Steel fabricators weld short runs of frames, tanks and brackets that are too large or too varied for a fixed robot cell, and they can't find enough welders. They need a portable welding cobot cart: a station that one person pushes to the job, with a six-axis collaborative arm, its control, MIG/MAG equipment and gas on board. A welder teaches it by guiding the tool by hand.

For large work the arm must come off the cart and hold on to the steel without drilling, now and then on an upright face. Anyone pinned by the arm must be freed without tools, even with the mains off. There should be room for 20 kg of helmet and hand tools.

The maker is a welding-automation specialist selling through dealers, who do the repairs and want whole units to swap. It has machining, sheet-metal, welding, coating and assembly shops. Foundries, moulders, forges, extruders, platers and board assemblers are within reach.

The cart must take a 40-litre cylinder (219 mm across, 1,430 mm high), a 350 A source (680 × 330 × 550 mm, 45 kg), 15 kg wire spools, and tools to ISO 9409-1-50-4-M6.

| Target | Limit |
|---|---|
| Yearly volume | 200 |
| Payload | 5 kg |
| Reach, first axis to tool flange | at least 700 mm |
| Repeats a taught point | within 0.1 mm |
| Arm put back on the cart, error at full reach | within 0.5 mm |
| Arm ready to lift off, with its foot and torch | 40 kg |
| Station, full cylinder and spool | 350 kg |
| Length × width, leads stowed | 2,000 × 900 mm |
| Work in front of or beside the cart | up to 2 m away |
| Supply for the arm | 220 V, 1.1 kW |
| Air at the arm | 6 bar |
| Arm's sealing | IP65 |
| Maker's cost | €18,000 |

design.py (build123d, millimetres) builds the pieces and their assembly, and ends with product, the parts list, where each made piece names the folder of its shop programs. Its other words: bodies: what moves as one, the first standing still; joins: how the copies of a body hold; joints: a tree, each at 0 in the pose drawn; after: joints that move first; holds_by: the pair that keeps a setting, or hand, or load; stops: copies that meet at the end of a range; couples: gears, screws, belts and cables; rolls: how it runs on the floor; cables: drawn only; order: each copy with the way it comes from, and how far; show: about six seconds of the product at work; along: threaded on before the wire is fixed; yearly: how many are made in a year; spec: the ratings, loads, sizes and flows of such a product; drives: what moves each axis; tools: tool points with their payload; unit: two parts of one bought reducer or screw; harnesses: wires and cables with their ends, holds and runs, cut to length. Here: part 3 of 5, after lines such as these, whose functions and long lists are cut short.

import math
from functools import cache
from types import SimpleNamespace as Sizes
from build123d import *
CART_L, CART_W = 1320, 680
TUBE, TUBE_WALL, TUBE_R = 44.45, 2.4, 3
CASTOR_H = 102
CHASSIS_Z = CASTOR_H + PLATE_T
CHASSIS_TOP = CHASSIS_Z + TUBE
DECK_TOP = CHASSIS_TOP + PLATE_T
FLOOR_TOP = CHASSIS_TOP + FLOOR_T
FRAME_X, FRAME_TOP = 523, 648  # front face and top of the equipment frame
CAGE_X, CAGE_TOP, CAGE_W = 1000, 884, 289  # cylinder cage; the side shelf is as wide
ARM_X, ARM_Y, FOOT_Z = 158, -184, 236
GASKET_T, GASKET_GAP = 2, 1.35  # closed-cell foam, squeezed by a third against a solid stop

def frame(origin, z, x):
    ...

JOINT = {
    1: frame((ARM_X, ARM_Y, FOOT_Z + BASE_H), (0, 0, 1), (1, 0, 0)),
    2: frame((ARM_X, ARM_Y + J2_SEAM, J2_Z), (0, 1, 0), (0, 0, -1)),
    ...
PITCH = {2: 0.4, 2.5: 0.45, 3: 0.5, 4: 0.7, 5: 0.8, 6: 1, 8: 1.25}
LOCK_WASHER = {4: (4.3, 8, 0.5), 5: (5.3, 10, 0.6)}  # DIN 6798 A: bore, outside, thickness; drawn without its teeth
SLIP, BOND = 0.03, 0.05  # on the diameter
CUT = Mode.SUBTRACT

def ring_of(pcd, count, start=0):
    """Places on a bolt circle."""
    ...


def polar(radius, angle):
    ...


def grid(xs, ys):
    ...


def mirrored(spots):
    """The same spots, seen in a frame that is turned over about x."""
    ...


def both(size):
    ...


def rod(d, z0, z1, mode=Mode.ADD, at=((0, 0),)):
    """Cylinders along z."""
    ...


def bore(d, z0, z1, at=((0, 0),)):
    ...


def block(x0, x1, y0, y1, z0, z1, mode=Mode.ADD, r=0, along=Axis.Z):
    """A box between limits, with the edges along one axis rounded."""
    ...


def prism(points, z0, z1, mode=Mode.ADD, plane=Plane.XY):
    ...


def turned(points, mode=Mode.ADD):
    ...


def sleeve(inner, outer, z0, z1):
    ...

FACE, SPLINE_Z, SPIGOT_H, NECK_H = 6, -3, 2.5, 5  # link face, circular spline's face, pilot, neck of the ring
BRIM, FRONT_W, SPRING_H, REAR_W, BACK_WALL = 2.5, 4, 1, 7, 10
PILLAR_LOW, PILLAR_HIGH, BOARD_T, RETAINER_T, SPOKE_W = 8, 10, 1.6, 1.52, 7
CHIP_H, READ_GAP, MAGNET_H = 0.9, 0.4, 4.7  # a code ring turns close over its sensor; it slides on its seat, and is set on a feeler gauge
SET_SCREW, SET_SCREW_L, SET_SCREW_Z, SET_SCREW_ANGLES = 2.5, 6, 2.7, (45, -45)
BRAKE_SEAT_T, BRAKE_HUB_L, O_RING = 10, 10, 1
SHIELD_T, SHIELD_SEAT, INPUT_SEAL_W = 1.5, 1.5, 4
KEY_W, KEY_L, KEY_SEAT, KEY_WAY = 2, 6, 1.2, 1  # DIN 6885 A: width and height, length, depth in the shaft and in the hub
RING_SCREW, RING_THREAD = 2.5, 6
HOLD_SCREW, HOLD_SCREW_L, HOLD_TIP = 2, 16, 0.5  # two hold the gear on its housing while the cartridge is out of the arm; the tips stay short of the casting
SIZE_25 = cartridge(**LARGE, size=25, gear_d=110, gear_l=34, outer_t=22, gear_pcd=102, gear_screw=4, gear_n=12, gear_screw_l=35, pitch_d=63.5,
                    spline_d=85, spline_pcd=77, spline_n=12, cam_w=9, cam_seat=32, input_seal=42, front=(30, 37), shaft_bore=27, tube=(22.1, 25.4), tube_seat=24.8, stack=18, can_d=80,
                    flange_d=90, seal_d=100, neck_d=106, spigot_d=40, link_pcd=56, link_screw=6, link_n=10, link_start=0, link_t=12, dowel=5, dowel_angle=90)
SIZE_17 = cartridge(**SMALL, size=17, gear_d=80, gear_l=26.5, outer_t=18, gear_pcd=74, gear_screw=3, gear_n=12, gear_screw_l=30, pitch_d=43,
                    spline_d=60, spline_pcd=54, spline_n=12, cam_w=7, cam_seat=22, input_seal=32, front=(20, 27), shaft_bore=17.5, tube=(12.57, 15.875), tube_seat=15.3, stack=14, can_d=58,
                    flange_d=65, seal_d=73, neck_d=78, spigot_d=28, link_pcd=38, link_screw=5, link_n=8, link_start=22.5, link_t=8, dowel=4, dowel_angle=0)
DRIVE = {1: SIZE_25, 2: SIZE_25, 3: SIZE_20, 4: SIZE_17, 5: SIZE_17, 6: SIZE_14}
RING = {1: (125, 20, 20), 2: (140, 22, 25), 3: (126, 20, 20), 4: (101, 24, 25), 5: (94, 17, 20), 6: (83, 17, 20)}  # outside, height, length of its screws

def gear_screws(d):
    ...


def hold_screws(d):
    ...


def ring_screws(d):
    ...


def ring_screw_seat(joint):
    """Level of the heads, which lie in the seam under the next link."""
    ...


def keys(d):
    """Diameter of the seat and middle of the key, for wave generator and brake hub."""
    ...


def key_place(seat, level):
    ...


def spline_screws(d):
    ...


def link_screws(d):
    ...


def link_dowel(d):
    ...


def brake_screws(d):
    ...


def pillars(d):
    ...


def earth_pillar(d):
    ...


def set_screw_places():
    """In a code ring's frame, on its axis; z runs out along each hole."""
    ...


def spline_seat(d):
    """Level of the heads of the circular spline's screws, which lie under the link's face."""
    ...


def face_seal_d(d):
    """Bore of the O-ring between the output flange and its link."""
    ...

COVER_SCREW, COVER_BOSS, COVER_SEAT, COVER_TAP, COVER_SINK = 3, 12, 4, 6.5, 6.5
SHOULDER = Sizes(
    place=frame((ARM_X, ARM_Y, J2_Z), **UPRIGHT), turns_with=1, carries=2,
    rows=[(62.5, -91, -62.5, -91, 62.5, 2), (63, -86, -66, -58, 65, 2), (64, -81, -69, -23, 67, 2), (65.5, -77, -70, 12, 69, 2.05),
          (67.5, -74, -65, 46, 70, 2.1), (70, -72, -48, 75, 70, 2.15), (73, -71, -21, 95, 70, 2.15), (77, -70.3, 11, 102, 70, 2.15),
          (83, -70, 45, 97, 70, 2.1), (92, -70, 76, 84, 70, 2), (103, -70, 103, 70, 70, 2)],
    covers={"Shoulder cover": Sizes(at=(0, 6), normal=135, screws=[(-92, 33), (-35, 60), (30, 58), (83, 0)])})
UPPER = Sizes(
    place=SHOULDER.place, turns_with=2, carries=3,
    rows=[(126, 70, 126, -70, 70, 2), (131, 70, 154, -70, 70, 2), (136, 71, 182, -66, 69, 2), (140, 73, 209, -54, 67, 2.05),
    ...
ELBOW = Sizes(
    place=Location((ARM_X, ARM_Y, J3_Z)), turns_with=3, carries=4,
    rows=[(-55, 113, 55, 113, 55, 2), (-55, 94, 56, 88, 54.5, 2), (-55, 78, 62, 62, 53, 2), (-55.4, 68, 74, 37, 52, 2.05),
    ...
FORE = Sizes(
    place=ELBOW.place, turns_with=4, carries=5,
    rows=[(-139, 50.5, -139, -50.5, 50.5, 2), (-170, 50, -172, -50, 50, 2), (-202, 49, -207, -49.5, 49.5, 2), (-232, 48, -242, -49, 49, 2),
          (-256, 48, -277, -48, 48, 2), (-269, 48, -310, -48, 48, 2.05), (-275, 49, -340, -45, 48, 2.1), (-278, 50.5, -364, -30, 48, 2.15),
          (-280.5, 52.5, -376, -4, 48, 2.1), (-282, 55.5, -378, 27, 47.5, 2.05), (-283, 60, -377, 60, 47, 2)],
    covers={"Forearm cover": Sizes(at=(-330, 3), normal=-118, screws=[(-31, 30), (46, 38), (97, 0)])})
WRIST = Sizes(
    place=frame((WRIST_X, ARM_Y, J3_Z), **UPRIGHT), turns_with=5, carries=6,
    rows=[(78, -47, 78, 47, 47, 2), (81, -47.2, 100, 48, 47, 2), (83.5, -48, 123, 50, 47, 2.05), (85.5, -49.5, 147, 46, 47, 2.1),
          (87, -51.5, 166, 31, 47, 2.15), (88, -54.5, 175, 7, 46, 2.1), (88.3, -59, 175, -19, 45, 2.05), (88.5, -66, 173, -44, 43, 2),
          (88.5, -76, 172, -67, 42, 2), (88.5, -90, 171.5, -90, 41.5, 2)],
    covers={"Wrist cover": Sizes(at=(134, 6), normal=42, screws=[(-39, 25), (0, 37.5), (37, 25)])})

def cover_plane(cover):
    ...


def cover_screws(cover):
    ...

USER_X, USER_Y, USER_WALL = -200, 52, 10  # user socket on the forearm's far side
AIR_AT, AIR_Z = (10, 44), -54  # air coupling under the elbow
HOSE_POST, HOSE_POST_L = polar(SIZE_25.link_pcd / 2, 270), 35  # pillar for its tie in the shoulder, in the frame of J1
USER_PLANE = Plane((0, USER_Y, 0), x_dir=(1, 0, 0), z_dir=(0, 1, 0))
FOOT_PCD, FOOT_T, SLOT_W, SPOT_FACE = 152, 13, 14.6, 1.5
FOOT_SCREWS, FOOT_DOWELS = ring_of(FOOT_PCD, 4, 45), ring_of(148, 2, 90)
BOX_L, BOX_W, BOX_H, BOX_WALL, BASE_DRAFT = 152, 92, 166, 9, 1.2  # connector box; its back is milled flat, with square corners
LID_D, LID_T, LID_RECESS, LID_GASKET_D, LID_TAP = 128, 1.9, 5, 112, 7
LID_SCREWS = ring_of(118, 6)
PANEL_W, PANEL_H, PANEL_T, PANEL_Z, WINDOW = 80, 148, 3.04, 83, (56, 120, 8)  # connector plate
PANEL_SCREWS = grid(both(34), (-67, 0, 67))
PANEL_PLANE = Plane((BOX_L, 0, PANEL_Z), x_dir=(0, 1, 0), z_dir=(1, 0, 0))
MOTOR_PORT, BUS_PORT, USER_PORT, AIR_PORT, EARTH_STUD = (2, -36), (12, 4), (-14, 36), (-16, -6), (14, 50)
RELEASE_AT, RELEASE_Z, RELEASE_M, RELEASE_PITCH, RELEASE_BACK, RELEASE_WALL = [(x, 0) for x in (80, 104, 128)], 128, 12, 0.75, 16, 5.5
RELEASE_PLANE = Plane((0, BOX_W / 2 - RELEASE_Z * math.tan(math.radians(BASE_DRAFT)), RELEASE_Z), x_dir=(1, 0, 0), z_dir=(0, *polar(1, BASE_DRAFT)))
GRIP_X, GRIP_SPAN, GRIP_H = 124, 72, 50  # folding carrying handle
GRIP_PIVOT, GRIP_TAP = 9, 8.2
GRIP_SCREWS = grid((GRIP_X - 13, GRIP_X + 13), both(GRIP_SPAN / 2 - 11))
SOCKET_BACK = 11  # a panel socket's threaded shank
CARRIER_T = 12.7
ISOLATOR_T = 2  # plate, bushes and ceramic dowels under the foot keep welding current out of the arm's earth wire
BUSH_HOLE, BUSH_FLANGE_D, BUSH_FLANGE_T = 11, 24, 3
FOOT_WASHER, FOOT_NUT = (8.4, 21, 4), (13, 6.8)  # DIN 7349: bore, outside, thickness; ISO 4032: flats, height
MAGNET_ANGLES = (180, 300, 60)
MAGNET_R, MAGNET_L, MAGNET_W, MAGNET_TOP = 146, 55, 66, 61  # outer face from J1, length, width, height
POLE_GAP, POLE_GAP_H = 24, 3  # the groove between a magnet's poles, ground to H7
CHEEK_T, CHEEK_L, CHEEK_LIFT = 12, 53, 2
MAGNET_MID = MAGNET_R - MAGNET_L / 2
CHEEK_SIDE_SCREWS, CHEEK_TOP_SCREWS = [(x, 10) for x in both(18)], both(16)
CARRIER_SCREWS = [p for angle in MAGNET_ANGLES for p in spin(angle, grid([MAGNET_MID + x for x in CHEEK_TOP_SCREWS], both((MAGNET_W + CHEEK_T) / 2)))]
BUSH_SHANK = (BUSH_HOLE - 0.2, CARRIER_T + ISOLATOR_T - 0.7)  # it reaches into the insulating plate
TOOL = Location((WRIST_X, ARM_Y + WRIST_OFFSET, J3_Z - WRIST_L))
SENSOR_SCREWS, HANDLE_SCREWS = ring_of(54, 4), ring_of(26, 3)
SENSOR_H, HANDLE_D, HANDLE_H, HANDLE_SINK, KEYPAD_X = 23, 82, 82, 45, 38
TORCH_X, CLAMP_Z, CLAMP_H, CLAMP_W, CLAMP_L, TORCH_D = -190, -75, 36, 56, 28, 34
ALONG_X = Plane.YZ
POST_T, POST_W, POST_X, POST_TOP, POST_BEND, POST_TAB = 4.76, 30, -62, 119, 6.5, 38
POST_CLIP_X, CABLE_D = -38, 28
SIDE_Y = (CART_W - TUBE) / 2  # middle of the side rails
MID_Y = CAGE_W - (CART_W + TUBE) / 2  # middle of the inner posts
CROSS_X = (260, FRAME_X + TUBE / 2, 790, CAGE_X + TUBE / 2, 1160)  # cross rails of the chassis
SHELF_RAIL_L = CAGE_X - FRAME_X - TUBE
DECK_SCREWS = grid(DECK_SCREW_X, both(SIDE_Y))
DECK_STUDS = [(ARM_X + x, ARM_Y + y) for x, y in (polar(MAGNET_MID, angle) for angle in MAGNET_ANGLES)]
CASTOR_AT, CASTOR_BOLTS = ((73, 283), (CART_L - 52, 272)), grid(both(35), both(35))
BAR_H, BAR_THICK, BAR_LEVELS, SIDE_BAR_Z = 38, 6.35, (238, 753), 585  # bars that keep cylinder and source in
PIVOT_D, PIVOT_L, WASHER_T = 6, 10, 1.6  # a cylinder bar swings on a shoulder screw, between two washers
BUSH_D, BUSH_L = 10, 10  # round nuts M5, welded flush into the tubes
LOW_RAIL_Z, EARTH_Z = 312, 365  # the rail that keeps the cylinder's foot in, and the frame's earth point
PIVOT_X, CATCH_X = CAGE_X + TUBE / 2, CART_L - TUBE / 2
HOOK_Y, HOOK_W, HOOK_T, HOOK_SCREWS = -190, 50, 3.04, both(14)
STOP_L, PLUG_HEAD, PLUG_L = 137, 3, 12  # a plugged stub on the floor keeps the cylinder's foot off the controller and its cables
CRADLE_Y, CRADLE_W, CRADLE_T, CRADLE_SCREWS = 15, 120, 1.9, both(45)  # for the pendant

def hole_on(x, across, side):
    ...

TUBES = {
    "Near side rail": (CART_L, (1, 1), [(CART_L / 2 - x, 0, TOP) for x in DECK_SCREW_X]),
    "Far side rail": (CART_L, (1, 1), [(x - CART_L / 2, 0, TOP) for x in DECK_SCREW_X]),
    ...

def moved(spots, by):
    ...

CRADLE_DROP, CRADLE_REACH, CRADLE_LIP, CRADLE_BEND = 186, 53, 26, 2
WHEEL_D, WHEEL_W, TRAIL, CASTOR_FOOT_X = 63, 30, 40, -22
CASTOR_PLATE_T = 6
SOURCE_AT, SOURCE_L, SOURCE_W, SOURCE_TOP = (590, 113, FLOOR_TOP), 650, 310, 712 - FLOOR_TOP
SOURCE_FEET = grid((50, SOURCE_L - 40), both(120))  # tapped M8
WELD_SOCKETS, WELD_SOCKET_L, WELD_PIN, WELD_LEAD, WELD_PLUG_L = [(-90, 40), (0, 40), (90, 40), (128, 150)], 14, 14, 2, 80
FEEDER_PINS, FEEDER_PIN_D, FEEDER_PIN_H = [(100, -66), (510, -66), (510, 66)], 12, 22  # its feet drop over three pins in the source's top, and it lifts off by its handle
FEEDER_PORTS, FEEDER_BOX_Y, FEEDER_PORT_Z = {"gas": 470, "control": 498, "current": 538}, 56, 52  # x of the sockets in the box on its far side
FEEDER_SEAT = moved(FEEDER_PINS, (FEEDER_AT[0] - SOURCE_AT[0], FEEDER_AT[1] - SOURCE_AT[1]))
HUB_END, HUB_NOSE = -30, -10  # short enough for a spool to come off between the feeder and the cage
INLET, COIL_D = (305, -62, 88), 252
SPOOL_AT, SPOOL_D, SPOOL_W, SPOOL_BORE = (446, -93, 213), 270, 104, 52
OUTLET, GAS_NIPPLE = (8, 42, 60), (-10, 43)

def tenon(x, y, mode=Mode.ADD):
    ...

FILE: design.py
def feeder_panel():
    with BuildPart() as panel:
        block(2, 156, -62, 62, 0, 3)
        tenon(80, 0)
        rod(11, 3, 4, at=grid((22, 44, 66), (-42, -14, 14, 42)))
        rod(20, 3, 22, at=[(100, y) for y in both(26)])
        for y in both(26):
            block(122, 148, y - 18, y + 18, 2, 3, CUT)
    return panel.part


def feeder_drive():
    """Roll plate, inlet guide and the two pressure screws."""
    with BuildPart() as drive:
        block(150, 190, -74, -44, 58, 160, r=4, along=Axis.Y)
        block(32, 44, -80, -44, 96, 126)
        block(40, 152, -48, -44, 100, 108)
        with Locations(ALONG_X):
            rod(30, 188, 244, at=[INLET[1:]])
            rod(17, 244, INLET[0], at=[INLET[1:]])
            rod(16, 30, 70, at=[(-72, 122)])
            rod(14, 150, 212, at=[(-80, 128)])
        with Locations(Plane.XZ):
            rod(36, 74, 84, at=[(168, 86)])
        with Locations(Plane.XZ.offset(44)):
            tenon(170, 110)
        for x, y, z in ((54, -72, 122), (180, -80, 128)):
            with Locations((x, y, z)):
                turned([(0, 0), (4, 0), (4, 32), (7, 32), (11, 52), (11, 76, 2), (0, 76)])
    return drive.part


def torch_socket():
    with BuildPart() as socket:
        with Locations(ALONG_X):
            rod(52, 8, 14, at=[OUTLET[1:]])
    return socket.part


def spool_hub():
    """Braked hub; along z from the spool's near flange."""
    with BuildPart() as hub:
        rod(SPOOL_BORE - 0.5, -SPOOL_W, HUB_END)
        rod(70, -SPOOL_W - 3.9, -SPOOL_W)
        rod(36, HUB_END, HUB_NOSE)
        bore(20.1, -SPOOL_W - 4, HUB_END - 16)
        bore(30.1, HUB_END - 16.05, HUB_END - 5.95)
    return hub.part


def spool_nut():
    with BuildPart() as nut:
        prism([(*polar(44 if k % 2 else 29, 30 * k), 6 if k % 2 else 12) for k in range(12)], 0, 18)
        prism([(*polar(37 if k % 2 else 24, 30 * k), 3 if k % 2 else 14) for k in range(12)], 8, 18, CUT)
        rod(SPOOL_BORE - 0.5, HUB_END + 3, 0)
        bore(36, HUB_END + 3, 8)
    return nut.part


def spool():
    bore_r, outer = SPOOL_BORE / 2, SPOOL_D / 2
    with BuildPart() as reel:
        turned([(bore_r, 0), (outer, 0), (outer, -5), (70, -5), (70, 5 - SPOOL_W), (outer, 5 - SPOOL_W), (outer, -SPOOL_W), (bore_r, -SPOOL_W)])
    return reel.part


def wire_coil():
    return sleeve(140, COIL_D, 5 - SPOOL_W, -5)


CYLINDER_AT, CYLINDER_D, CYLINDER_H = (1160, -210, FLOOR_TOP), 219, 1428

# The valve stands in the neck's guard. Its outlet, G5/8, and the regulator point into the cart
VALVE_THREAD, VALVE_PITCH, VALVE_L, REGULATOR_X, BARB_Z = 22.9, 1.814, 14, 100, -100
VALVE_OUTLET = Location(CYLINDER_AT, (0, 0, 50)) * Pos(34, 0, CYLINDER_H - 28)


def gas_cylinder():
    r, top = CYLINDER_D / 2, CYLINDER_H
    with BuildPart() as bottle:
        turned([(0, 0), (r, 0, 28), (r, top - 122, 30), (29, top - 48, 6), (29, top, 2), (0, top)])
        with Locations(Location(CYLINDER_AT).inverse() * VALVE_OUTLET * ALONG_X.location):
            rod(VALVE_THREAD, -10, VALVE_L)
    return bottle.part


def regulator():
    """Union nut, stem, body, setting knob, two gauges and the hose barb; from the valve's outlet, along x."""
    x = REGULATOR_X
    with BuildPart() as valve:
        rod(40, -70, 16, at=[(x, 0)])
        rod(12, BARB_Z, -70, at=[(x, 0)])
        prism(ring_of(32, 6), 0, 24, plane=ALONG_X)
        with Locations(ALONG_X):
            rod(13, 24, x)
            rod(14, x, x + 26, at=[(0, z) for z in (-2, -54)])
            rod(48, x + 26, x + 48, at=[(0, z) for z in (-2, -54)])
            rod(26, x - 44, x, at=[(0, -30)])
            bore(VALVE_THREAD, 0, VALVE_L + 0.5)
    return valve.part


# Work clamp, parked on the source's bar; from the middle of the bar's lower edge
WORK_CLAMP_X, WORK_CLAMP_TAIL = 915, (0, 25, -150)


def work_clamp():
    jaw, (_, tail, end) = BAR_THICK / 2, WORK_CLAMP_TAIL
    half = [(12, -12), (jaw, 8), (jaw, 22), (jaw + 4, 22), (18, -14), (11, -42), (tail + 9, end), (tail - 9, end)]
    with BuildPart() as clamp:
        prism([(0, -30), *half, (0, -62), *[(-y, z) for y, z in half[::-1]]], -14, 14, plane=ALONG_X)
    return clamp.part


# Teach pendant, from the middle of its back's lower edge
PENDANT, PENDANT_GLAND, STOP_AT = (42, 220, 174), (21, -80, -20), (80, 148)
PENDANT_AT = (CART_L + (CRADLE_REACH - PENDANT[0]) / 2, CRADLE_Y, CAGE_TOP - TUBE / 2 - CRADLE_DROP + CRADLE_T)


def pendant():
    thick, width, height = PENDANT
    with BuildPart() as case:
        block(0, thick, -width / 2, width / 2, 0, height, r=18, along=Axis.X)
        block(thick - 2, thick, -92, 56, 28, height - 22, CUT)
        rod(16, PENDANT_GLAND[2], 0, at=[PENDANT_GLAND[:2]])
        with Locations(ALONG_X):
            rod(12, thick, thick + 1, at=grid((72, 90), (34, 56, 78, 100)))
            bore(22, thick - 10, thick, [STOP_AT])
    return case.part


def stop_button():
    with BuildPart() as button:
        with Locations(ALONG_X.offset(PENDANT[0]).location * Pos(*STOP_AT)):
            turned([(0, -10), (11, -10), (11, 9), (16, 9), (16, 20, 5), (0, 20)])
    return button.part


# Controller, from the near left corner of its case at the floor
CONTROLLER_AT, CONTROLLER, BEZEL, CONTROLLER_LIFT = (624, -228, FLOOR_TOP), (373, 165, 225), 27, 7
CONTROLLER_FEET = grid((20, CONTROLLER[0] - 30), (25, CONTROLLER[1] - 25))  # tapped M6
CONTROLLER_EARTH = frame((CONTROLLER[0], 40, EARTH_Z - FLOOR_TOP), (1, 0, 0), (0, 1, 0))  # tapped M5
CONTROLLER_GLANDS, GLAND_L = {"pendant": (110, 66), "mains": (110, 86), "data": (110, 106)}, 6  # on its back: y, z
# The hood's two entry plates have a grommet for each cable (diameter, x, y); the arm's three cables are wired to the drives behind the first.
ARM_ENTRIES = {"motors": (18, 24, 26), "bus": (14, 63, 18), "user": (11, 63, 34)}
SIGNAL_ENTRIES = [(7, 11.5 + 10.5 * k, 18) for k in range(10)] + [(11 if k % 2 else 7, 11.5 + 15.75 * k, 32) for k in range(7)]
INSERT_X, INSERT_T, GROMMET_FLOOR = (20, 138), 9, 5
FANS, BEZEL_VENTS, CONTROLLER_SEAM = [(99, 108), (235, 108)], (44, 96), 165
HOOD = [(2, CONTROLLER_LIFT + CONTROLLER[2]), (42, 338), (74, 378), (150, 378), (150, CONTROLLER_LIFT + CONTROLLER[2])]
HOOD_X = (82, 358)
HOOD_FACE = Location((HOOD_X[0], *HOOD[1]), (math.degrees(math.atan2(HOOD[2][1] - HOOD[1][1], HOOD[2][0] - HOOD[1][0])), 0, 0))


def grille(radii, slot, web):
    """Ring slots, parted by a cross."""
    with BuildSketch(mode=Mode.PRIVATE) as slots:
        for r in radii:
            Circle(r)
            Circle(r - slot, mode=CUT)
        Rectangle(3 * radii[0], web, mode=CUT)
        Rectangle(web, 3 * radii[0], mode=CUT)
    return slots.sketch


def controller_case():
    length, depth, height = CONTROLLER
    low, top = CONTROLLER_LIFT, CONTROLLER_LIFT + height
    with BuildPart() as case:
        block(-BEZEL, length, 0, depth, low, top, r=2, along=Axis.X)
        rod(24, 0, low, at=CONTROLLER_FEET)
        bore(6, 0, 12, CONTROLLER_FEET)
        with Locations(CONTROLLER_EARTH):
            bore(5, -12, 0)
        prism(HOOD, *HOOD_X, plane=ALONG_X)
        for spot in CONTROLLER_GLANDS.values():
            prism(moved(ring_of(16, 6), spot), length, length + GLAND_L, plane=ALONG_X)
        block(-14, 70, 14, depth - 20, top - 10, top, CUT)
        block(-6, 50, 30, depth - 34, top - 10, top + 6)
        for x in (0, length - 46):
            block(x - 0.5, x + 0.5, 0, 0.8, low, top, CUT)
        for z in (CONTROLLER_SEAM, top - 4):
            block(0, length, 0, 0.8, z - 0.4, z + 0.4, CUT)
        prism([(4, low + 6), (140, low + 6), (96, 150), (4, 166)], -BEZEL - 2, -BEZEL, plane=ALONG_X)
        with Locations(ALONG_X):
            rod(6, -BEZEL - 1.5, -BEZEL, at=[(depth - 14, z) for z in (65, 167)])
            rod(4, -BEZEL - 3, -BEZEL - 2, at=[(60, z) for z in (26, 60, 116)])
            for z in BEZEL_VENTS:
                add(extrude(Pos(38, z, -BEZEL - 2) * grille((18, 12), 3, 3), 1.5, mode=Mode.PRIVATE), mode=CUT)
        with Locations(Plane.XZ):
            for x, z in FANS:
                add(extrude(Pos(x, z) * grille((42, 32, 22), 4.5, 6), -6, mode=Mode.PRIVATE), mode=CUT)
            for k in range(5):
                block(153, 181, 76 + 13 * k, 81 + 13 * k, -6, 0, CUT, 2)
            rod(6, 0, 1.5, at=[(170, 28), (-12, top - 20), (-12, low + 20), *grid([length - 11], (88, 150)), *grid([length - 52], (30, 157))])
    return case.part


def controller_bumper():
    with BuildPart() as bumper:
        turned([(0, 0), (15, 0), (12, 14), (5, 14), (5, 8), (0, 8)])
    return bumper.part


def controller_sockets():
    """The frames of the two entry plates on the hood."""
    with BuildPart() as housings:
        for x0, x1 in ((2, 116), (120, 274)):
            block(x0, x1, 3, 48, 0, 6, r=3)
            block(x0 + 18, x1 - 18, 10, 41, 0, 6, CUT)
            rod(7, 6, 8, at=grid((x0 + 8, x1 - 8), (11, 40)))
        block(110, 126, 10, 41, 0, 3)
    return housings.part


def socket_insert(length, entries):
    with BuildPart() as insert:
        block(0, length, 10, 41, 0, INSERT_T)
        for d, *spot in entries:
            bore(d, GROMMET_FLOOR, INSERT_T, [spot])
    return insert.part


# ---------------------------------------------------------------- Pieces
WHITE, RED, BLACK = "#ececec paint", "#c0201e paint", "#1c1c1c paint"
ALUMINIUM, STEEL = "aluminium 6061-T6", "mild steel S235"
PIECES = {}


def made(name, material, finish, **more):
    PIECES[name] = {"folder": name.lower().replace(" ", "_"), "material": material, "finish": finish, **more}


def bought(name, sold_as, material, finish, grams, **more):
    PIECES[name] = {"bought": sold_as, "material": material, "finish": finish, "grams": grams, **more}


def thread(d, start, end, male=False, pitch=None):
    return {"male": male, "d": d, "pitch": pitch or PITCH[d], "from": list(start), "to": list(end)}


def threads(d, places, z0, z1):
    return [thread(d, (x, y, z0), (x, y, z1)) for x, y in places]


for name in ("Base", "Shoulder", "Upper arm", "Elbow", "Forearm", "Wrist"):
    made(name, "aluminium A356", WHITE)
LINKS = {"Shoulder": SHOULDER, "Upper arm": UPPER, "Elbow": ELBOW, "Forearm": FORE, "Wrist": WRIST}
for name in (cover for link in LINKS.values() for cover in link.covers):
    made(name, "PC-ABS", WHITE)
    made(name.replace("cover", "gasket"), "foam", "#b4b4b4 rubber")
for name in ("Lid gasket", "Plate gasket"):
    made(name, "foam", "#b4b4b4 rubber")
for name in ("Base lid", "Connector plate", "Large retainer", "Small retainer"):
    made(name, "aluminium 5052-H32", "aluminium")
for name in ("Large encoder board", "Small encoder board"):
    made(name, "FR4", "green plastic")
for name in ("Carrier", "Cheek", "Tool spacer", "Torch bar", "Drop bracket", "Clamp saddle", "Clamp cap", "Guide handle"):
    made(name, ALUMINIUM, "aluminium")
made("Insulating plate", "phenolic laminate", "black plastic")
for name in ("Tool flange", "Locating stud"):
    made(name, "stainless steel 303", "stainless steel")
for name in ("Cylinder bar", "Source bar"):
    made(name, "structural steel S355", BLACK)
for name in (*TUBES, "Deck", "Front castor plate", "Rear castor plate", "Floor", "Shelf", "Cage panel", "Bar catch", "Cable hook", "Hose hook", "Pendant cradle", "Cable post"):
    made(name, STEEL, BLACK)

# Gear ratio; the gear's nominal, largest average and repeated peak torque; degrees a second
AXES = {1: (120, 87, 140, 217, 240, (-360, 360)), 2: (160, 87, 140, 229, 210, (-150, 150)), 3: (120, 52, 64, 113, 270, (-240, 60)),
        4: (80, 29, 35, 56, 375, (-360, 360)), 5: (100, 31, 51, 70, 300, (-270, 450)), 6: (80, 10, 14, 30, 600, (-360, 360))}
GEAR_GRAMS = {25: (110, 560, 520, 110), 20: (70, 330, 340, 60), 17: (50, 250, 220, 45), 14: (35, 180, 160, 30)}
# N m without end, A, grams. At top speed each winding gives under 200 V.
MOTORS = {25: ("300 W motor", 1.25, 2.2, 270, 110), 20: ("200 W motor", 0.75, 1.3, 180, 62), 17: ("100 W motor", 0.42, 1.1, 120, 45)}
MOTORS[14] = MOTORS[17]
GEAR_EFFICIENCY, MOTOR_PEAK = 0.7, 2.8


def ratings(j):
    """What motor and gear give at the joint, without end and for seconds; the weaker of the two counts."""
    ratio, _, average, peak, speed, _ = AXES[j]
    geared = MOTORS[DRIVE[j].size][1] * (ratio + 1) * GEAR_EFFICIENCY
    return {"rated": int(min(geared, average)), "peak": int(min(MOTOR_PEAK * geared, peak)), "speed": speed}


BEARING_NAMES = {(30, 37): "6706", (25, 32): "6705", (20, 27): "6704", (17, 23): "6703", (35, 47): "6807", (25, 37): "6805"}
for j, d in DRIVE.items():
    made(f"J{j} ring", ALUMINIUM, RED if j in (1, 4, 6) else WHITE)
    made(f"Motor housing {d.size}", ALUMINIUM, "aluminium")
    made(f"Rotor shaft {d.size}", "alloy steel 42CrMo4", "steel")
    made(f"Output flange {d.size}", "steel C45", "nickel")
    made(f"Cable tube {d.size}", ALUMINIUM, "aluminium")
    made(f"Grease shield {d.size}", ALUMINIUM, "aluminium")
    made(f"Tube bush {d.size}", "acetal (POM)", "white plastic")
    gear = "strain wave reducer, high-torque hat type {} with crossed roller bearing, {} to 1, {} N m nominal, {} largest average, {} peak".format(d.size, *AXES[j][:4])
    for part, grams in zip(("flexspline", "outer ring", "circular spline", "wave generator"), GEAR_GRAMS[d.size]):
        bought(f"J{j} {part}", gear, "alloy steel", "steel", grams)
    PIECES[f"J{j} circular spline"]["threads"] = threads(d.gear_screw, spline_screws(d), SPLINE_Z, SPLINE_Z - 9)
    motor, torque, amps, *grams = MOTORS[d.size]
    sold_as = f"frameless servo motor {d.motor_d} x {d.stack}, bore {d.rotor_bore}, {torque} N m, {amps} A, 220 V winding, sleeved leads"
    bought(f"{motor} stator", sold_as, "laminated silicon steel and copper", "copper", grams[0])
    bought(f"{motor} rotor", sold_as, "steel ring with neodymium magnets", "nickel", grams[1])
    for sizes, width, kind in ((d.front, FRONT_W, "2RS"), (d.rear, REAR_W, "2RS C3")):  # both rings of the rear bearing are pressed, so it has the larger clearance
        grams = round(0.0042 * (sizes[1] ** 2 - sizes[0] ** 2) * width, 1)
        for part, share in (("inner", 0.35), ("outer", 0.65)):
            bought(f"Bearing {BEARING_NAMES[sizes]} {part} ring", f"ball bearing {BEARING_NAMES[sizes]}-{kind}, {sizes[0]} x {sizes[1]} x {width}", "bearing steel", "steel", round(grams * share, 1))
    bought(f"Wave spring {d.size}", f"wave spring washer for a bearing of {d.front[1]}, free height 1.8", "spring steel", "blackened steel", 0.5, flexible=True)
    bought(f"Lip seal {d.size}", f"rotary shaft seal {d.flange_d} x {d.seal_d} x {NECK_H}", "rubber NBR", "black rubber", 6)
    bought(f"O-ring {d.size}", f"ORING {d.gear_d}x{O_RING}", "rubber NBR", "black rubber", 1)
    bought(f"Flange O-ring {d.size}", f"ORING {face_seal_d(d)}x{O_RING}", "rubber NBR", "black rubber", 1)
    bought(f"Input seal {d.size}", f"rotary shaft seal G {d.body_d} x {d.input_seal} x {INPUT_SEAL_W}, FKM, without spring", "rubber FKM", "brown rubber", 2)
    family, large = d.family.title(), d.family == "large"
    made(f"{family} winding liner", "PBT-GF30 V0", "black plastic")
    for name, seat in ((f"Output magnet ring {d.size}", d.tube_seat), (f"{family} motor magnet ring", d.magnet_seat)):
        holes = [thread(SET_SCREW, *((place * Pos(0, 0, across / 2)).position for across in (seat, d.magnet_d))) for place in set_screw_places()]
        bought(name, f"axial nonius code ring {d.magnet_d} x {seat} x {MAGNET_H}, 32 and 31 pole pairs of ferrite rubber on a steel hub", "steel", "dark grey plastic",
               round(0.0055 * (d.magnet_d ** 2 - seat ** 2) * MAGNET_H), threads=holes)
    bought(f"Snap ring {d.brake_seat}", f"snap ring SW {d.brake_seat} for shafts", "spring steel", "blackened steel", 3 if large else 1.3, flexible=True)
    brake = f"spring-applied hollow brake {1.5 if large else 0.5} N m, 24 V {7 if large else 4} W, disc floating on a splined hub of bore {d.brake_seat}"
    bought(f"{family} brake body", brake, "steel", "zinc steel", 250 if large else 110, threads=threads(3, pillars(d), -d.brake_h, 7 - d.brake_h))
    bought(f"{family} brake disc", brake, "steel with friction lining", "blackened steel", 35 if large else 18)
for m, length in ((3, PILLAR_LOW), (3, PILLAR_HIGH), (4, HOSE_POST_L), (4, SIZE_25.earth_l), (4, SIZE_17.earth_l)):
    bought(f"Pillar M{m}x{length}", f"hexagon standoff M{m} x {length}, male and female", "brass", "nickel", 2 if length < 20 else round(length / 4),
           threads=[thread(m, (0, 0, 0), (0, 0, -6), True), thread(m, (0, 0, length), (0, 0, length - 5.5))])
bought("Key", f"parallel key DIN6885 A {KEY_W} x {KEY_W} x {KEY_L}", "steel C45", "steel", 0.2)
bought("Weld bush", f"round weld-in nut M5, {BUSH_D} x {BUSH_L}", "mild steel", BLACK, 4.6, threads=threads(5, [(0, 0)], 0, -BUSH_L))
bought("Tube plug", f"ribbed insert for square tube {TUBE}", "LDPE", "black plastic", 9)
bought("Pivot screw", f"shoulder screw {PIVOT_D} x {PIVOT_L}, M5, ISO 7379, 12.9", "alloy steel 12.9", "blackened steel", 6, threads=[thread(5, (0, 0, -2), (0, 0, -9.5), True)])
PIECES["Pivot washer"] = {"bought": f"NYLON M{PIVOT_D}", "finish": "black plastic"}
for m, grams in ((4, 0.14), (5, 0.26)):
    bought(f"Lock washer M{m}", f"serrated lock washer DIN 6798 A, M{m}, for an earth point", "spring steel", "zinc steel", grams)
PIECES["Nut M4"] = {"bought": "ISO4032 M4"}
PIECES[f"Set screw M{SET_SCREW}x{SET_SCREW_L}"] = {"bought": f"ISO4026 M{SET_SCREW}x{SET_SCREW_L}", "finish": "blackened steel"}
bought("Insulating bush", "insulating shoulder bush for M8, {:g} x {:g}, flange {} x {}".format(*BUSH_SHANK, BUSH_FLANGE_D, BUSH_FLANGE_T), "epoxy glass", "black plastic", 3)
bought("Thick washer M8", "thick washer DIN 7349, {} x {} x {}".format(*FOOT_WASHER), "steel", "blackened steel", 9)
PIECES["Nut M8"] = {"bought": "ISO4032 M8", "finish": "blackened steel"}
bought("Ceramic dowel", "zirconia locating pin 6 h6 x 20, set with retaining compound", "zirconia", "white plastic", 3.4)
# Three sizes of socket, so that no cable fits another's.
SOCKETS = {"Motor socket": (25, 20, "round panel socket M25 with seal, 19 pins, 500 V 7.5 A, earth pin leading"), "Bus socket": (20, 16, "M17 panel socket with seal, 7 pins"),
           "Signal socket": (16, 12, "M12 panel socket with seal, 8 pins"),
           "Air coupling": (12, 12, "push-in bulkhead coupling 6 mm with seal")}
for name, (d, _, sold_as) in SOCKETS.items():
    bought(name, sold_as, "brass", "nickel", round(d * d / 7), threads=[thread(d, (0, 0, 0), (0, 0, -SOCKET_BACK), True, 1.5)])
    bought(f"Lock nut M{d}", f"lock nut M{d} x 1.5", "brass", "nickel", round(d / 5), threads=[thread(d, (0, 0, 0), (0, 0, 3), pitch=1.5)])
RELEASE = f"sealed push button M{RELEASE_M} x {RELEASE_PITCH}, momentary, recessed, 1 NO, 36 V 2 A, IP67"
bought("Release switch", RELEASE, "stainless steel", "stainless steel", 8, threads=[thread(RELEASE_M, (0, 0, 0), (0, 0, -10), True, RELEASE_PITCH)])
bought("Release button", RELEASE, "PBT", "#e6c619 plastic", 1)
HANDLE = f"folding handle {GRIP_SPAN} with friction pivots"
for name, grams in (("Handle feet", 55), ("Handle bow", 90)):
    bought(name, HANDLE, "stainless steel 304", "chrome", grams)
bought("Handle grip", HANDLE, "rubber", "black rubber", 3)
MAGNET = f"permanent holding magnet 2.5 kN, turned on and off by its T handle; poles and groove {POLE_GAP} H7 ground and bare"
bought("Magnet housing", MAGNET, "steel", "#e6c619 paint", 1250,
       threads=[thread(5, (x, s * MAGNET_W / 2, y + CHEEK_LIFT), (x, s * (MAGNET_W / 2 - 10), y + CHEEK_LIFT)) for x, y in CHEEK_SIDE_SCREWS for s in both(1)])
bought("Magnet lever", MAGNET, "steel and neodymium", "#e6c619 paint", 280)
bought("Force sensor", "six-axis force and torque sensor 200 N, 24 V, RS-485, with a second socket M5 that loops supply and bus through", "aluminium", "#37474f paint", 190, threads=threads(4, HANDLE_SCREWS, -SENSOR_H, 10 - SENSOR_H))
bought("Key pad", "teaching key pad, eight keys, 24 V, a node on RS-485, with a lead and a plug M5", "ABS", "dark grey plastic", 25)
TORCH = "air-cooled robot MIG torch 350 A, 25 degree neck, with an index hole 4 H7 in its barrel"
bought("Torch body", TORCH, "copper and polymer", "black plastic", 620)
bought("Torch collar", TORCH, "aluminium", "aluminium", 130)
bought("Nozzle seat", TORCH, "copper", "copper", 70)
bought("Gas nozzle", TORCH, "brass", "nickel", 50)
bought("Cable clip", f"hinged torch cable guide ring {CABLE_D + 1} with brass insert M5", "PA6", "black plastic", 12, threads=threads(5, [(0, 0)], 0, 6))
CASTOR = "levelling castor 80, wheel 63, 250 kg"
bought("Castor plate", CASTOR, "steel", "blackened steel", 350)
bought("Castor body", CASTOR, "aluminium", "#747476 paint", 470)
bought("Castor wheel", CASTOR, "PA6", "black plastic", 100)
bought("Castor foot", CASTOR, "rubber NBR", "black rubber", 130)
bought("Castor thumbwheel", CASTOR, "PA6", "#9c1c1a plastic", 60)
SOURCE = "inverter MIG welding source 350 A, 380 V 14.4 kVA, with its own breaker"
bought("Source case", SOURCE, "steel", "#262628 paint", 42000, threads=threads(8, SOURCE_FEET, 0, 16) + threads(6, FEEDER_SEAT, SOURCE_TOP - 2, SOURCE_TOP - 15)
       + [thread(WELD_PIN, (-WELD_SOCKET_L, *spot), (0, *spot), pitch=WELD_LEAD) for spot in WELD_SOCKETS])
bought("Source lid", SOURCE, "steel", "#d0100e paint", 3000)
bought("Welding plug", "twist-lock welding cable plug 35-70, 400 A", "brass and rubber", "black rubber", 130, threads=[thread(WELD_PIN, (0, 0, 0), (0, 0, 2 - WELD_SOCKET_L), True, WELD_LEAD)])
bought("Feeder pin", f"tapered locating pin {FEEDER_PIN_D} x {FEEDER_PIN_H}, with stud M6 and hexagon socket", "steel", "blackened steel", 20, threads=[thread(6, (0, 0, 0), (0, 0, -12), True)])
FEEDER = "portable wire feeder with gas valve, 24 V, wire 0.8 to 1.2"
bought("Feeder frame", FEEDER, "steel", "#d0100e paint", 9000,
       threads=[thread(WELD_PIN, *((FEEDER_PORTS["current"], FEEDER_BOX_Y + y, FEEDER_PORT_Z) for y in (WELD_SOCKET_L, 0)), pitch=WELD_LEAD)])
bought("Feeder panel", FEEDER, "PC", "dark grey plastic", 400)
bought("Feeder drive", FEEDER, "aluminium", "#262628 paint", 2200)
bought("Torch socket", FEEDER, "brass", "#707072 paint", 90)
bought("Spool hub", FEEDER, "PA6", "black plastic", 250, threads=[thread(36, (0, 0, HUB_END), (0, 0, HUB_NOSE), True, 3)])
bought("Spool nut", "spool nut M36 x 3", "PA6", "#303032 plastic", 40, threads=[thread(36, (0, 0, HUB_END + 3), (0, 0, 8), pitch=3)])
bought("Spool", "spool of welding wire 1.0, 15 kg", "PS", "black plastic", 700)
bought("Wire coil", "spool of welding wire 1.0, 15 kg", "coppered steel", "copper", 15000)
OUTLET_ENDS = [(Location(CYLINDER_AT).inverse() * VALVE_OUTLET * Pos(x, 0, 0)).position for x in (0, VALVE_L)]
bought("Gas cylinder", "shielding gas cylinder 40 l with valve", "steel", "#8c8c8c paint", 55000, threads=[thread(VALVE_THREAD, *OUTLET_ENDS, True, VALVE_PITCH)])
bought("Regulator", "shielding gas regulator G5/8, 200 bar to 25 l/min", "brass", "brass", 900, threads=[thread(VALVE_THREAD, (0, 0, 0), (VALVE_L + 0.5, 0, 0), pitch=VALVE_PITCH)])
bought("Work clamp", "spring work clamp 400 A, a clip with copper jaws", "steel", "zinc steel", 380)
TEACH = "teach pendant 24 V, with two-channel stop button and enabling switch"
bought("Pendant", TEACH, "ABS", "dark grey plastic", 1200)
bought("Stop button", TEACH, "PA6", "#d0100e plastic", 15)
CABINET = "robot controller with six drives, 220 V 1.1 kW, with its own 6 A fuse, its cables wired in, a delayed safety relay (stop category 1), and a 24 V buffer battery for the brakes"
bought("Controller case", CABINET, "steel", "#b9b9b9 paint", 14500,
       threads=[*threads(6, CONTROLLER_FEET, 0, 12), thread(5, *((CONTROLLER_EARTH * Pos(0, 0, z)).position for z in (0, -12)))])
bought("Controller bumper", CABINET, "rubber", "black rubber", 10)
bought("Controller sockets", CABINET, "aluminium", "#262628 paint", 300)
bought("Power insert", CABINET, "PC", "light grey plastic", 60)
bought("Signal insert", CABINET, "PC", "light grey plastic", 90)

# ---------------------------------------------------------------- Copies, and the order in which they go together
PLACES, BODIES, JOINS, ORDER = {}, {"cart": []}, [], []
UP, DOWN = Vector(0, 0, 1), Vector(0, 0, -1)
EAST, NORTH = Vector(1, 0, 0), Vector(0, 1, 0)
FLIP = Rot(180, 0, 0)
ARM_BODIES = ("cart", "shoulder", "upper arm", "elbow", "forearm", "wrist", "flange")


def numbers(vector):
    return [round(v, 4) + 0 for v in vector]


def point(place, x=0, y=0, z=0):
    return numbers((place * Pos(x, y, z)).position)


def way(place, x=0, y=0, z=1):
    return (place * Pos(x, y, z)).position - place.position


def copy_of(name, place, body="cart"):
    PLACES.setdefault(name, []).append(place)
    BODIES.setdefault(body, []).append(copy := f"{name}-{len(PLACES[name])}")
    return copy


def step(steps, copies, direction=None, travel=0):
    steps.append({"put": list(copies), **({"from": numbers(direction), "travel": travel} if travel else {})})


def put(steps, name, place, body="cart", direction=None, travel=0):
    copy = copy_of(name, place, body)
    step(steps, [copy], direction, travel)
    return copy


def group(steps, name, inner, direction, travel):
    steps.append({"group": name, "steps": inner})
    step(steps, ["@" + name], direction, travel)


def screw_in(steps, size, place, spots, body="cart", travel=60, standard="ISO4762"):
    """Screws whose heads bear on the plane z = 0 of place."""
    name = {"ISO4762": "Screw ", "ISO7380": "Button screw ", "ISO10642": "Countersunk screw "}[standard] + size
    PIECES[name] = {"bought": f"{standard} {size}", "finish": "blackened steel"}
    step(steps, [copy_of(name, place * Pos(*spot), body) for spot in spots], way(place), travel)


def dowel_in(steps, d, length, place, spots, body, holder, direction):
    PIECES[f"Dowel {d}x{length}"] = {"bought": f"ISO2338 {d}x{length}"}
    pins = [copy_of(f"Dowel {d}x{length}", place * Pos(*spot), body) for spot in spots]
    step(steps, pins, direction, 30)
    JOINS.extend([pin, holder, "press"] for pin in pins)


def weld(name, centre, x, z, to, direction=UP, travel=60):
    place = frame(centre, z, x)
    copy = put(ORDER, name, place, "cart", direction, travel)
    JOINS.extend([copy, other, "weld"] for other in to)
    if spots := TUBES[name][2] if name in TUBES else []:
        bushes = [copy_of("Weld bush", place * frame(hole_on(*spot), spot[2], EAST)) for spot in spots]
        step(ORDER, bushes, way(place, *spots[0][2]), 20)
        JOINS.extend([bush, copy, "weld"] for bush in bushes)
    return copy


def build_frame():
    """MIG welded in a jig, then powder coated."""
    low, near, far = CHASSIS_Z + TUBE / 2, -SIDE_Y, SIDE_Y
    front_x, shelf_z, cage_z = FRAME_X + TUBE / 2, FRAME_TOP - TUBE / 2, CAGE_TOP - TUBE / 2
    rails = [weld("Near side rail", (CART_L / 2, near, low), -EAST, UP, [], travel=0)]
    rails.append(weld("End rail", (TUBE / 2, 0, low), NORTH, UP, rails, -EAST))
    rails.append(weld("End rail", (CATCH_X, 0, low), -NORTH, UP, rails[:1], EAST))
    near_rail, front_rail, rear_rail = rails
    far_rail = weld("Far side rail", (CART_L / 2, far, low), EAST, UP, rails[1:], NORTH)
    cross = [weld("Cross rail", (x, 0, low), NORTH, UP, [near_rail, far_rail]) for x in CROSS_X]
    for name, rail in (("Front castor plate", front_rail), ("Rear castor plate", rear_rail)):
        weld(name, (0, 0, CASTOR_H), EAST, UP, [rail, near_rail, far_rail], DOWN)

    def post(name, x, y, on):
        return weld(name, (x, y, CHASSIS_TOP + TUBES[name][0] / 2), UP, EAST if y == near else -EAST, [on])

    front = [post("Near front post", front_x, near, near_rail), post("Middle front post", front_x, MID_Y, cross[1]), post("Far front post", front_x, far, far_rail)]
    cage = [post("Near cage post", PIVOT_X, near, near_rail), post("Inner cage post", PIVOT_X, MID_Y, cross[3])]
    rear = [post("Near rear post", CATCH_X, near, near_rail), post("Middle rear post", CATCH_X, MID_Y, rear_rail), post("Far rear post", CATCH_X, far, far_rail)]
    weld("Floor", (0, 0, CHASSIS_TOP), EAST, UP, [near_rail, far_rail, cross[2], cross[4]], UP, 760)
    stop = weld("Cylinder stop", (PIVOT_X, MID_Y - (TUBE + STOP_L) / 2, FLOOR_TOP + TUBE / 2), NORTH, UP, [cage[1], "Floor-1"])
    weld("Cage back rail", ((CAGE_X + CART_L) / 2, MID_Y, LOW_RAIL_Z), EAST, UP, [cage[1], rear[1]], NORTH)
    top = weld("End rail", (front_x, 0, shelf_z), NORTH, EAST, front)
    cage_top = weld("Cage front rail", (PIVOT_X, (CAGE_W - CART_W) / 2, cage_z), NORTH, EAST, cage)
    rear_top = weld("Rear top rail", (CATCH_X, 0, cage_z), NORTH, EAST, rear)
    weld("Cage back rail", ((CAGE_X + CART_L) / 2, MID_Y, cage_z), EAST, UP, [cage_top, cage[1], rear_top])
    weld("Cage panel", (CART_L, 0, 0), NORTH, EAST, [*rear[:2], rear_rail, rear_top], EAST)
    middle = CAGE_X - SHELF_RAIL_L / 2
    outer = weld("Outer shelf rail", (middle, near, shelf_z), -EAST, UP, [front[0], top, cage[0]])
    inner = weld("Inner shelf rail", (middle, MID_Y, shelf_z), EAST, UP, [top, cage[1]])
    weld("Shelf", (0, 0, FRAME_TOP), EAST, UP, [top, outer, inner])
    stop_end = frame((PIVOT_X, MID_Y - TUBE / 2 - STOP_L, FLOOR_TOP + TUBE / 2), -NORTH, EAST)
    ORDER.append({"put": [plug := copy_of("Tube plug", stop_end)], "path": [[0, -PLUG_L - 8, 0], [0, 0, 60], [-120, 0, 0], [0, -200, 0]]})
    JOINS.append([plug, stop, "press"])
    put(ORDER, "Deck", Pos(0, 0, CHASSIS_TOP), "cart", UP, 60)
    screw_in(ORDER, "M5x25", Pos(0, 0, DECK_TOP), DECK_SCREWS, standard="ISO10642")
    step(ORDER, studs := [copy_of("Locating stud", Pos(*spot, DECK_TOP)) for spot in DECK_STUDS], UP, 30)
    JOINS.extend([stud, "Deck-1", "glue"] for stud in studs)
    for name, y, t, screws in (("Cable hook", HOOK_Y, HOOK_T, HOOK_SCREWS), ("Pendant cradle", CRADLE_Y, CRADLE_T, CRADLE_SCREWS)):
        seat = frame((CART_L, y, cage_z), EAST, NORTH)
        put(ORDER, name, seat, "cart", EAST, 40)
        screw_in(ORDER, "M5x10", seat * Pos(0, 0, t), [(x, 0) for x in screws], standard="ISO7380")


CASTORS = [Location((x, y, 0), (0, 0, 0 if x < FRAME_X else 180)) for x, half_track in CASTOR_AT for y in both(half_track)]


def build_castors():
    PIECES["Screw M8x20"] = {"bought": "ISO4762 M8x20", "finish": "blackened steel"}
    for k, place in enumerate(CASTORS, 1):
        swivel = [copy_of(name, place * Pos(x, 0, 0), f"castor {k}") for name, x in (("Castor body", 0), ("Castor foot", CASTOR_FOOT_X), ("Castor thumbwheel", CASTOR_FOOT_X))]
        wheel = copy_of("Castor wheel", place * Pos(TRAIL, 0, WHEEL_D / 2) * Rot(90, 0, 0), f"wheel {k}")
        step(ORDER, [copy_of("Castor plate", place), *swivel, wheel], DOWN, 40)
        for side in both(1):
            bolts = [copy_of("Screw M8x20", place * Pos(x, y, CASTOR_H - CASTOR_PLATE_T) * FLIP) for x, y in CASTOR_BOLTS if y * side > 0]
            ORDER.append({"put": bolts, "path": [[0, 0, -24], numbers(way(place, 0, side * 90, 0))]})


PARTS = {}  # the copies of each joint that drives and wires refer to


def earth_foot(j):
    """Where a joint's earth pillar stands on the motor housing; z runs to the back."""
    return JOINT[j] * Pos(*earth_pillar(DRIVE[j]), DRIVE[j].rear_face) * FLIP


def earth_top(j):
    return earth_foot(j) * Pos(0, 0, LOCK_WASHER[4][2] + DRIVE[j].earth_l)


def build_cartridge(j, steps):
    """Code rings, board, brake and gear come off again with a key and pliers."""
    d, at = DRIVE[j], JOINT[j]
    fixed, moving, spinning, family = ARM_BODIES[j - 1], ARM_BODIES[j], f"J{j} rotor", d.family.title()
    out, motor = way(at), MOTORS[d.size][0]
    level = lambda z: at * Pos(0, 0, z)
    bench = []

    def bearing(sizes, z, outer_body, direction):
        rings = [copy_of(f"Bearing {BEARING_NAMES[sizes]} {part} ring", level(z), body) for part, body in (("inner", spinning), ("outer", outer_body))]
        step(bench, rings, direction, 90)
        return rings

    def code_ring_on(name, place, seat, body):
        put(bench, name, place, body, -out, 40)
        for hole in set_screw_places():
            put(bench, f"Set screw M{SET_SCREW}x{SET_SCREW_L}", place * hole * Pos(0, 0, (seat - SLIP) / 2 + SET_SCREW_L), body, way(place * hole), 30)

    housing = put(bench, f"Motor housing {d.size}", at, fixed)
    rear = bearing(d.rear, d.rear_face, fixed, -out)
    liner = put(bench, f"{family} winding liner", level(d.floor), fixed, out, 60)
    wound = put(bench, f"{motor} stator", level(d.stack_end), fixed, out, 60)
    turning = []
    shaft = put(turning, f"Rotor shaft {d.size}", at, spinning)
    magnets = put(turning, f"{motor} rotor", level(d.stack_end), spinning, -out, 70)
    step(turning, drivers := [copy_of("Key", at * key_place(*key), spinning) for key in keys(d)], way(at, 1, 0, 0), 20)
    JOINS.extend([key, shaft, "press"] for key in drivers)
    group(bench, f"J{j} shaft", turning, out, 110)
    shield = put(bench, f"Grease shield {d.size}", level(d.nose), fixed, out, 50)
    inner_seal = put(bench, f"Input seal {d.size}", level(d.nose), fixed, out, 50)
    gear = [copy_of(f"J{j} {part}", at, body) for part, body in (("flexspline", fixed), ("outer ring", fixed), ("circular spline", moving), ("wave generator", spinning))]
    step(bench, gear, out, 60)
    screw_in(bench, f"M{HOLD_SCREW}x{HOLD_SCREW_L}", level(d.hold_seat), hold_screws(d), fixed)
    front = bearing(d.front, SPLINE_Z, moving, out)
    put(bench, f"Wave spring {d.size}", level(SPLINE_Z + FRONT_W), moving, out, 20)
    output = []
    flange = put(output, f"Output flange {d.size}", at, moving)
    cable_way = put(output, f"Cable tube {d.size}", at, moving, -out, 30)
    dowel_in(output, d.dowel, 10, level(FACE - 5.5), link_dowel(d), moving, flange, out)
    group(bench, f"J{j} output", output, out, 140)
    screw_in(bench, "M4x12" if d.gear_screw == 4 else "M3x12", level(spline_seat(d)), spline_screws(d), moving)
    brake = [copy_of(f"{family} brake body", level(d.rear_face), fixed), copy_of(f"{family} brake disc", level(d.rear_face), spinning)]
    step(bench, brake, -out, 60)
    screw_in(bench, "M3x16", level(d.rear_face - BRAKE_SEAT_T) * FLIP, mirrored(brake_screws(d)), fixed)
    clip = put(bench, f"Snap ring {d.brake_seat}", level(d.hub_end), spinning, -out, 40)
    code_ring_on(f"{family} motor magnet ring", level(d.motor_ring_z), d.magnet_seat, spinning)
    put(bench, "Lock washer M4", earth_foot(j), fixed, -out, 40)
    earth = put(bench, f"Pillar M4x{d.earth_l}", earth_foot(j) * Pos(0, 0, LOCK_WASHER[4][2]), fixed, -out, 40)
    spots = mirrored(pillars(d))
    step(bench, [copy_of(f"Pillar M3x{PILLAR_LOW}", level(d.brake_back) * FLIP * Pos(*spot), fixed) for spot in spots], -out, 40)
    board = put(bench, f"{family} encoder board", level(d.board_z) * FLIP, fixed, -out, 40)
    code_ring_on(f"Output magnet ring {d.size}", level(d.output_ring_z) * FLIP, d.tube_seat, moving)
    step(bench, [copy_of(f"Pillar M3x{PILLAR_HIGH}", level(d.board_top) * FLIP * Pos(*spot), fixed) for spot in spots], -out, 40)
    bush = put(bench, f"Tube bush {d.size}", level(d.retainer_z), fixed, -out, 40)
    plate = put(bench, f"{family} retainer", level(d.retainer_z) * FLIP, fixed, -out, 40)
    screw_in(bench, "M3x6", level(d.retainer_z - RETAINER_T) * FLIP, spots, fixed, standard="ISO7380")
    group(steps, f"J{j} cartridge", bench, out, 150)
    screw_in(steps, f"M{d.gear_screw}x{d.gear_screw_l}", level(d.back + d.outer_t), gear_screws(d), fixed)
    put(steps, f"O-ring {d.size}", level(0.4 * O_RING - RING[j][1]), fixed, out, 50)
    ring = put(steps, f"J{j} ring", at, fixed, out, 50)
    screw_in(steps, f"M{RING_SCREW}x{RING[j][2]}", level(ring_screw_seat(j)), ring_screws(d), fixed)
    seal = put(steps, f"Lip seal {d.size}", at, fixed, out, 30)
    put(steps, f"Flange O-ring {d.size}", level(FACE - 0.4 * O_RING), moving, out, 20)
    JOINS.extend([[rear[1], housing, "press"], [rear[0], shaft, "press"], [front[0], shaft, "press"], [liner, housing, "glue"], [wound, housing, "glue"], [magnets, shaft, "glue"],
                  [gear[3], shaft, "glue"], [clip, shaft, "snap"], [cable_way, flange, "glue"], [shield, housing, "glue"], [inner_seal, shield, "press"], [seal, ring, "press"]])
    PARTS[j] = Sizes(stator=wound, rotor=magnets, cam=gear[3], spline=gear[2], brake=brake[0], board=board, plate=plate, flange=flange, earth=earth, bush=bush)


FOOT = Location((ARM_X, ARM_Y, FOOT_Z))
GRIP = FOOT * Pos(GRIP_X, 0, BOX_H)
PANEL = FOOT * PANEL_PLANE.location
NUT_H, LUG_T = 3.2, 0.8  # an earth stud's nuts, and each ring terminal between them
EARTH_SEAT = PANEL * Pos(*EARTH_STUD, -LOCK_WASHER[4][2] - NUT_H)
USER_PAD, AIR_PAD = FORE.place * USER_PLANE.location, ELBOW.place * Pos(*AIR_AT, AIR_Z) * FLIP
PORTS = {"motors": ("Motor socket", MOTOR_PORT), "bus": ("Bus socket", BUS_PORT), "user": ("Signal socket", USER_PORT), "air": ("Air coupling", AIR_PORT)}
PORT_COPIES = {}
RELEASES = [FOOT * RELEASE_PLANE.location * Pos(*spot) for spot in RELEASE_AT]


def build_arm():
    steps = []
    put(steps, "Base", FOOT)
    for place in RELEASES:
        step(steps, [copy_of(name, place) for name in ("Release switch", "Release button")], way(place), 30)
    build_cartridge(1, steps)
    for name, link in LINKS.items():
        j = link.turns_with
        d, at, body = DRIVE[j], JOINT[j], ARM_BODIES[j]
        put(steps, name, link.place, body, way(at), 40)
        screw_in(steps, f"M{d.link_screw}x{d.link_t + 8}", at * Pos(0, 0, FACE + d.link_t), link_screws(d), body, 250)
        if link is SHOULDER:
            PORT_COPIES["hose post"] = put(steps, f"Pillar M4x{HOSE_POST_L}", at * Pos(*HOSE_POST, FACE + d.link_t), body, UP, 200)
        build_cartridge(link.carries, steps)
    put(steps, "Tool flange", JOINT[6], "flange", DOWN, 40)
    screw_in(steps, "M4x12", JOINT[6] * Pos(0, 0, FACE + DRIVE[6].link_t), link_screws(DRIVE[6]), "flange")
    panel = []
    put(panel, "Connector plate", PANEL)
    for key, (name, spot) in PORTS.items():
        PORT_COPIES[key] = put(panel, name, PANEL * Pos(*spot, PANEL_T), "cart", EAST, 30)
        put(panel, f"Lock nut M{SOCKETS[name][0]}", PANEL * Pos(*spot, -3), "cart", -EAST, 30)
    screw_in(panel, "M4x16", PANEL * Pos(0, 0, PANEL_T), [EARTH_STUD], standard="ISO7380")
    put(panel, "Lock washer M4", EARTH_SEAT * Pos(0, 0, NUT_H), "cart", -EAST, 30)
    PORT_COPIES["earth"], _ = [put(panel, "Nut M4", EARTH_SEAT * Pos(0, 0, -depth), "cart", -EAST, 30) for depth in (0, NUT_H + 2 * LUG_T)]
    pigtail = []
    PORT_COPIES["tool user"] = put(pigtail, "Signal socket", USER_PAD * Pos(USER_X, 0, 0), "forearm")
    group(steps, "socket with its leads", pigtail, NORTH, 30)
    put(steps, "Plate gasket", PANEL * Pos(0, 0, -GASKET_GAP), "cart", EAST, 30)
    for j in DRIVE:
        lugs = earth_top(j) * Pos(0, 0, LUG_T * (1 if j == len(DRIVE) else 2))
        put(steps, "Lock washer M4", lugs, ARM_BODIES[j - 1], way(lugs), 8)
        screw_in(steps, "M4x6", lugs * Pos(0, 0, LOCK_WASHER[4][2]), [(0, 0)], ARM_BODIES[j - 1], 10, "ISO7380")
    group(steps, "connector panel", panel, EAST, 40)
    screw_in(steps, "M3x8", PANEL * Pos(0, 0, PANEL_T), PANEL_SCREWS, standard="ISO7380")
    PORT_COPIES["outlet"] = put(steps, "Air coupling", AIR_PAD, "elbow", DOWN, 30)
    for link in LINKS.values():
        for name, cover in link.covers.items():
            rim, body = link.place * cover_plane(cover).location, ARM_BODIES[link.turns_with]
            put(steps, name.replace("cover", "gasket"), rim, body, way(rim), 60)
            put(steps, name, rim * Pos(0, 0, GASKET_GAP), body, way(rim), 60)
            screw_in(steps, "M3x10", rim * Pos(0, 0, GASKET_GAP + COVER_SEAT), cover_screws(cover), body, 70)
    lid = FOOT * Pos(0, 0, LID_RECESS) * FLIP
    put(steps, "Lid gasket", lid * Pos(0, 0, -GASKET_GAP), "cart", DOWN, 30)
    put(steps, "Base lid", lid, "cart", DOWN, 30)
    screw_in(steps, "M3x8", lid * Pos(0, 0, LID_T), LID_SCREWS, standard="ISO7380")
    step(steps, [copy_of("Handle feet", GRIP), *(copy_of(name, GRIP * Pos(0, 0, GRIP_PIVOT), "handle") for name in ("Handle bow", "Handle grip"))], UP, 30)
    screw_in(steps, "M4x10", FOOT * Pos(0, 0, BOX_H + 3), GRIP_SCREWS, standard="ISO7380")
    return steps


MAGNETS = [Location((ARM_X, ARM_Y, DECK_TOP), (0, 0, angle)) * Pos(MAGNET_MID, 0, 0) for angle in MAGNET_ANGLES]

def build_magnetic_base():
    steps = []
    top = FOOT * Pos(0, 0, -ISOLATOR_T)
    carrier = put(steps, "Carrier", top * Pos(0, 0, -CARRIER_T))
    step(steps, pins := [copy_of("Ceramic dowel", top * Pos(*spot, -11)) for spot in FOOT_DOWELS], UP, 30)
    JOINS.extend([pin, carrier, "glue"] for pin in pins)
    for k, place in enumerate(MAGNETS, 1):
        unit = []
        step(unit, [housing := copy_of("Magnet housing", place), copy_of("Magnet lever", place, f"magnet lever {k}")])
        for turn in (0, 180):
            side = place * Rot(0, 0, turn) * Pos(0, -MAGNET_W / 2, CHEEK_LIFT) * Rot(90, 0, 0)
            put(unit, "Cheek", side, "cart", way(side), 30)
            screw_in(unit, "M5x20", side * Pos(0, 0, CHEEK_T), CHEEK_SIDE_SCREWS)
        group(steps, f"magnet {k}", unit, way(place, 1, 0, 0), 90)
        JOINS.append([housing, "Deck-1", "magnet"])
    screw_in(steps, "M5x16", top * Pos(0, 0, -5), CARRIER_SCREWS)
    put(steps, "Insulating plate", top, "cart", UP, 30)
    group(steps, "arm", build_arm(), UP, 120)
    PIECES["Screw M8x45"] = {"bought": "ISO4762 M8x45", "finish": "blackened steel"}
    for x, y in FOOT_SCREWS:
        away = Vector(math.copysign(260, x), 1.4 * y, 0) if x < 0 else Vector(40, math.copysign(260, y), 0)
        under = top * Pos(x, y, -CARRIER_T) * FLIP
        steps.append({"put": [copy_of("Screw M8x45", FOOT * Pos(x, y, FOOT_T))], "path": [[0, 0, 83], numbers(away)]})
        for name, depth in (("Insulating bush", 0), ("Thick washer M8", BUSH_FLANGE_T), ("Nut M8", BUSH_FLANGE_T + FOOT_WASHER[2])):
            put(steps, name, under * Pos(0, 0, depth), "cart", DOWN, 70)
    group(ORDER, "arm on its magnets", steps, UP, 200)


CLAMP = TOOL * Pos(TORCH_X, 0, CLAMP_Z)
CLIP = ELBOW.place * Pos(POST_CLIP_X, 0, POST_TOP)
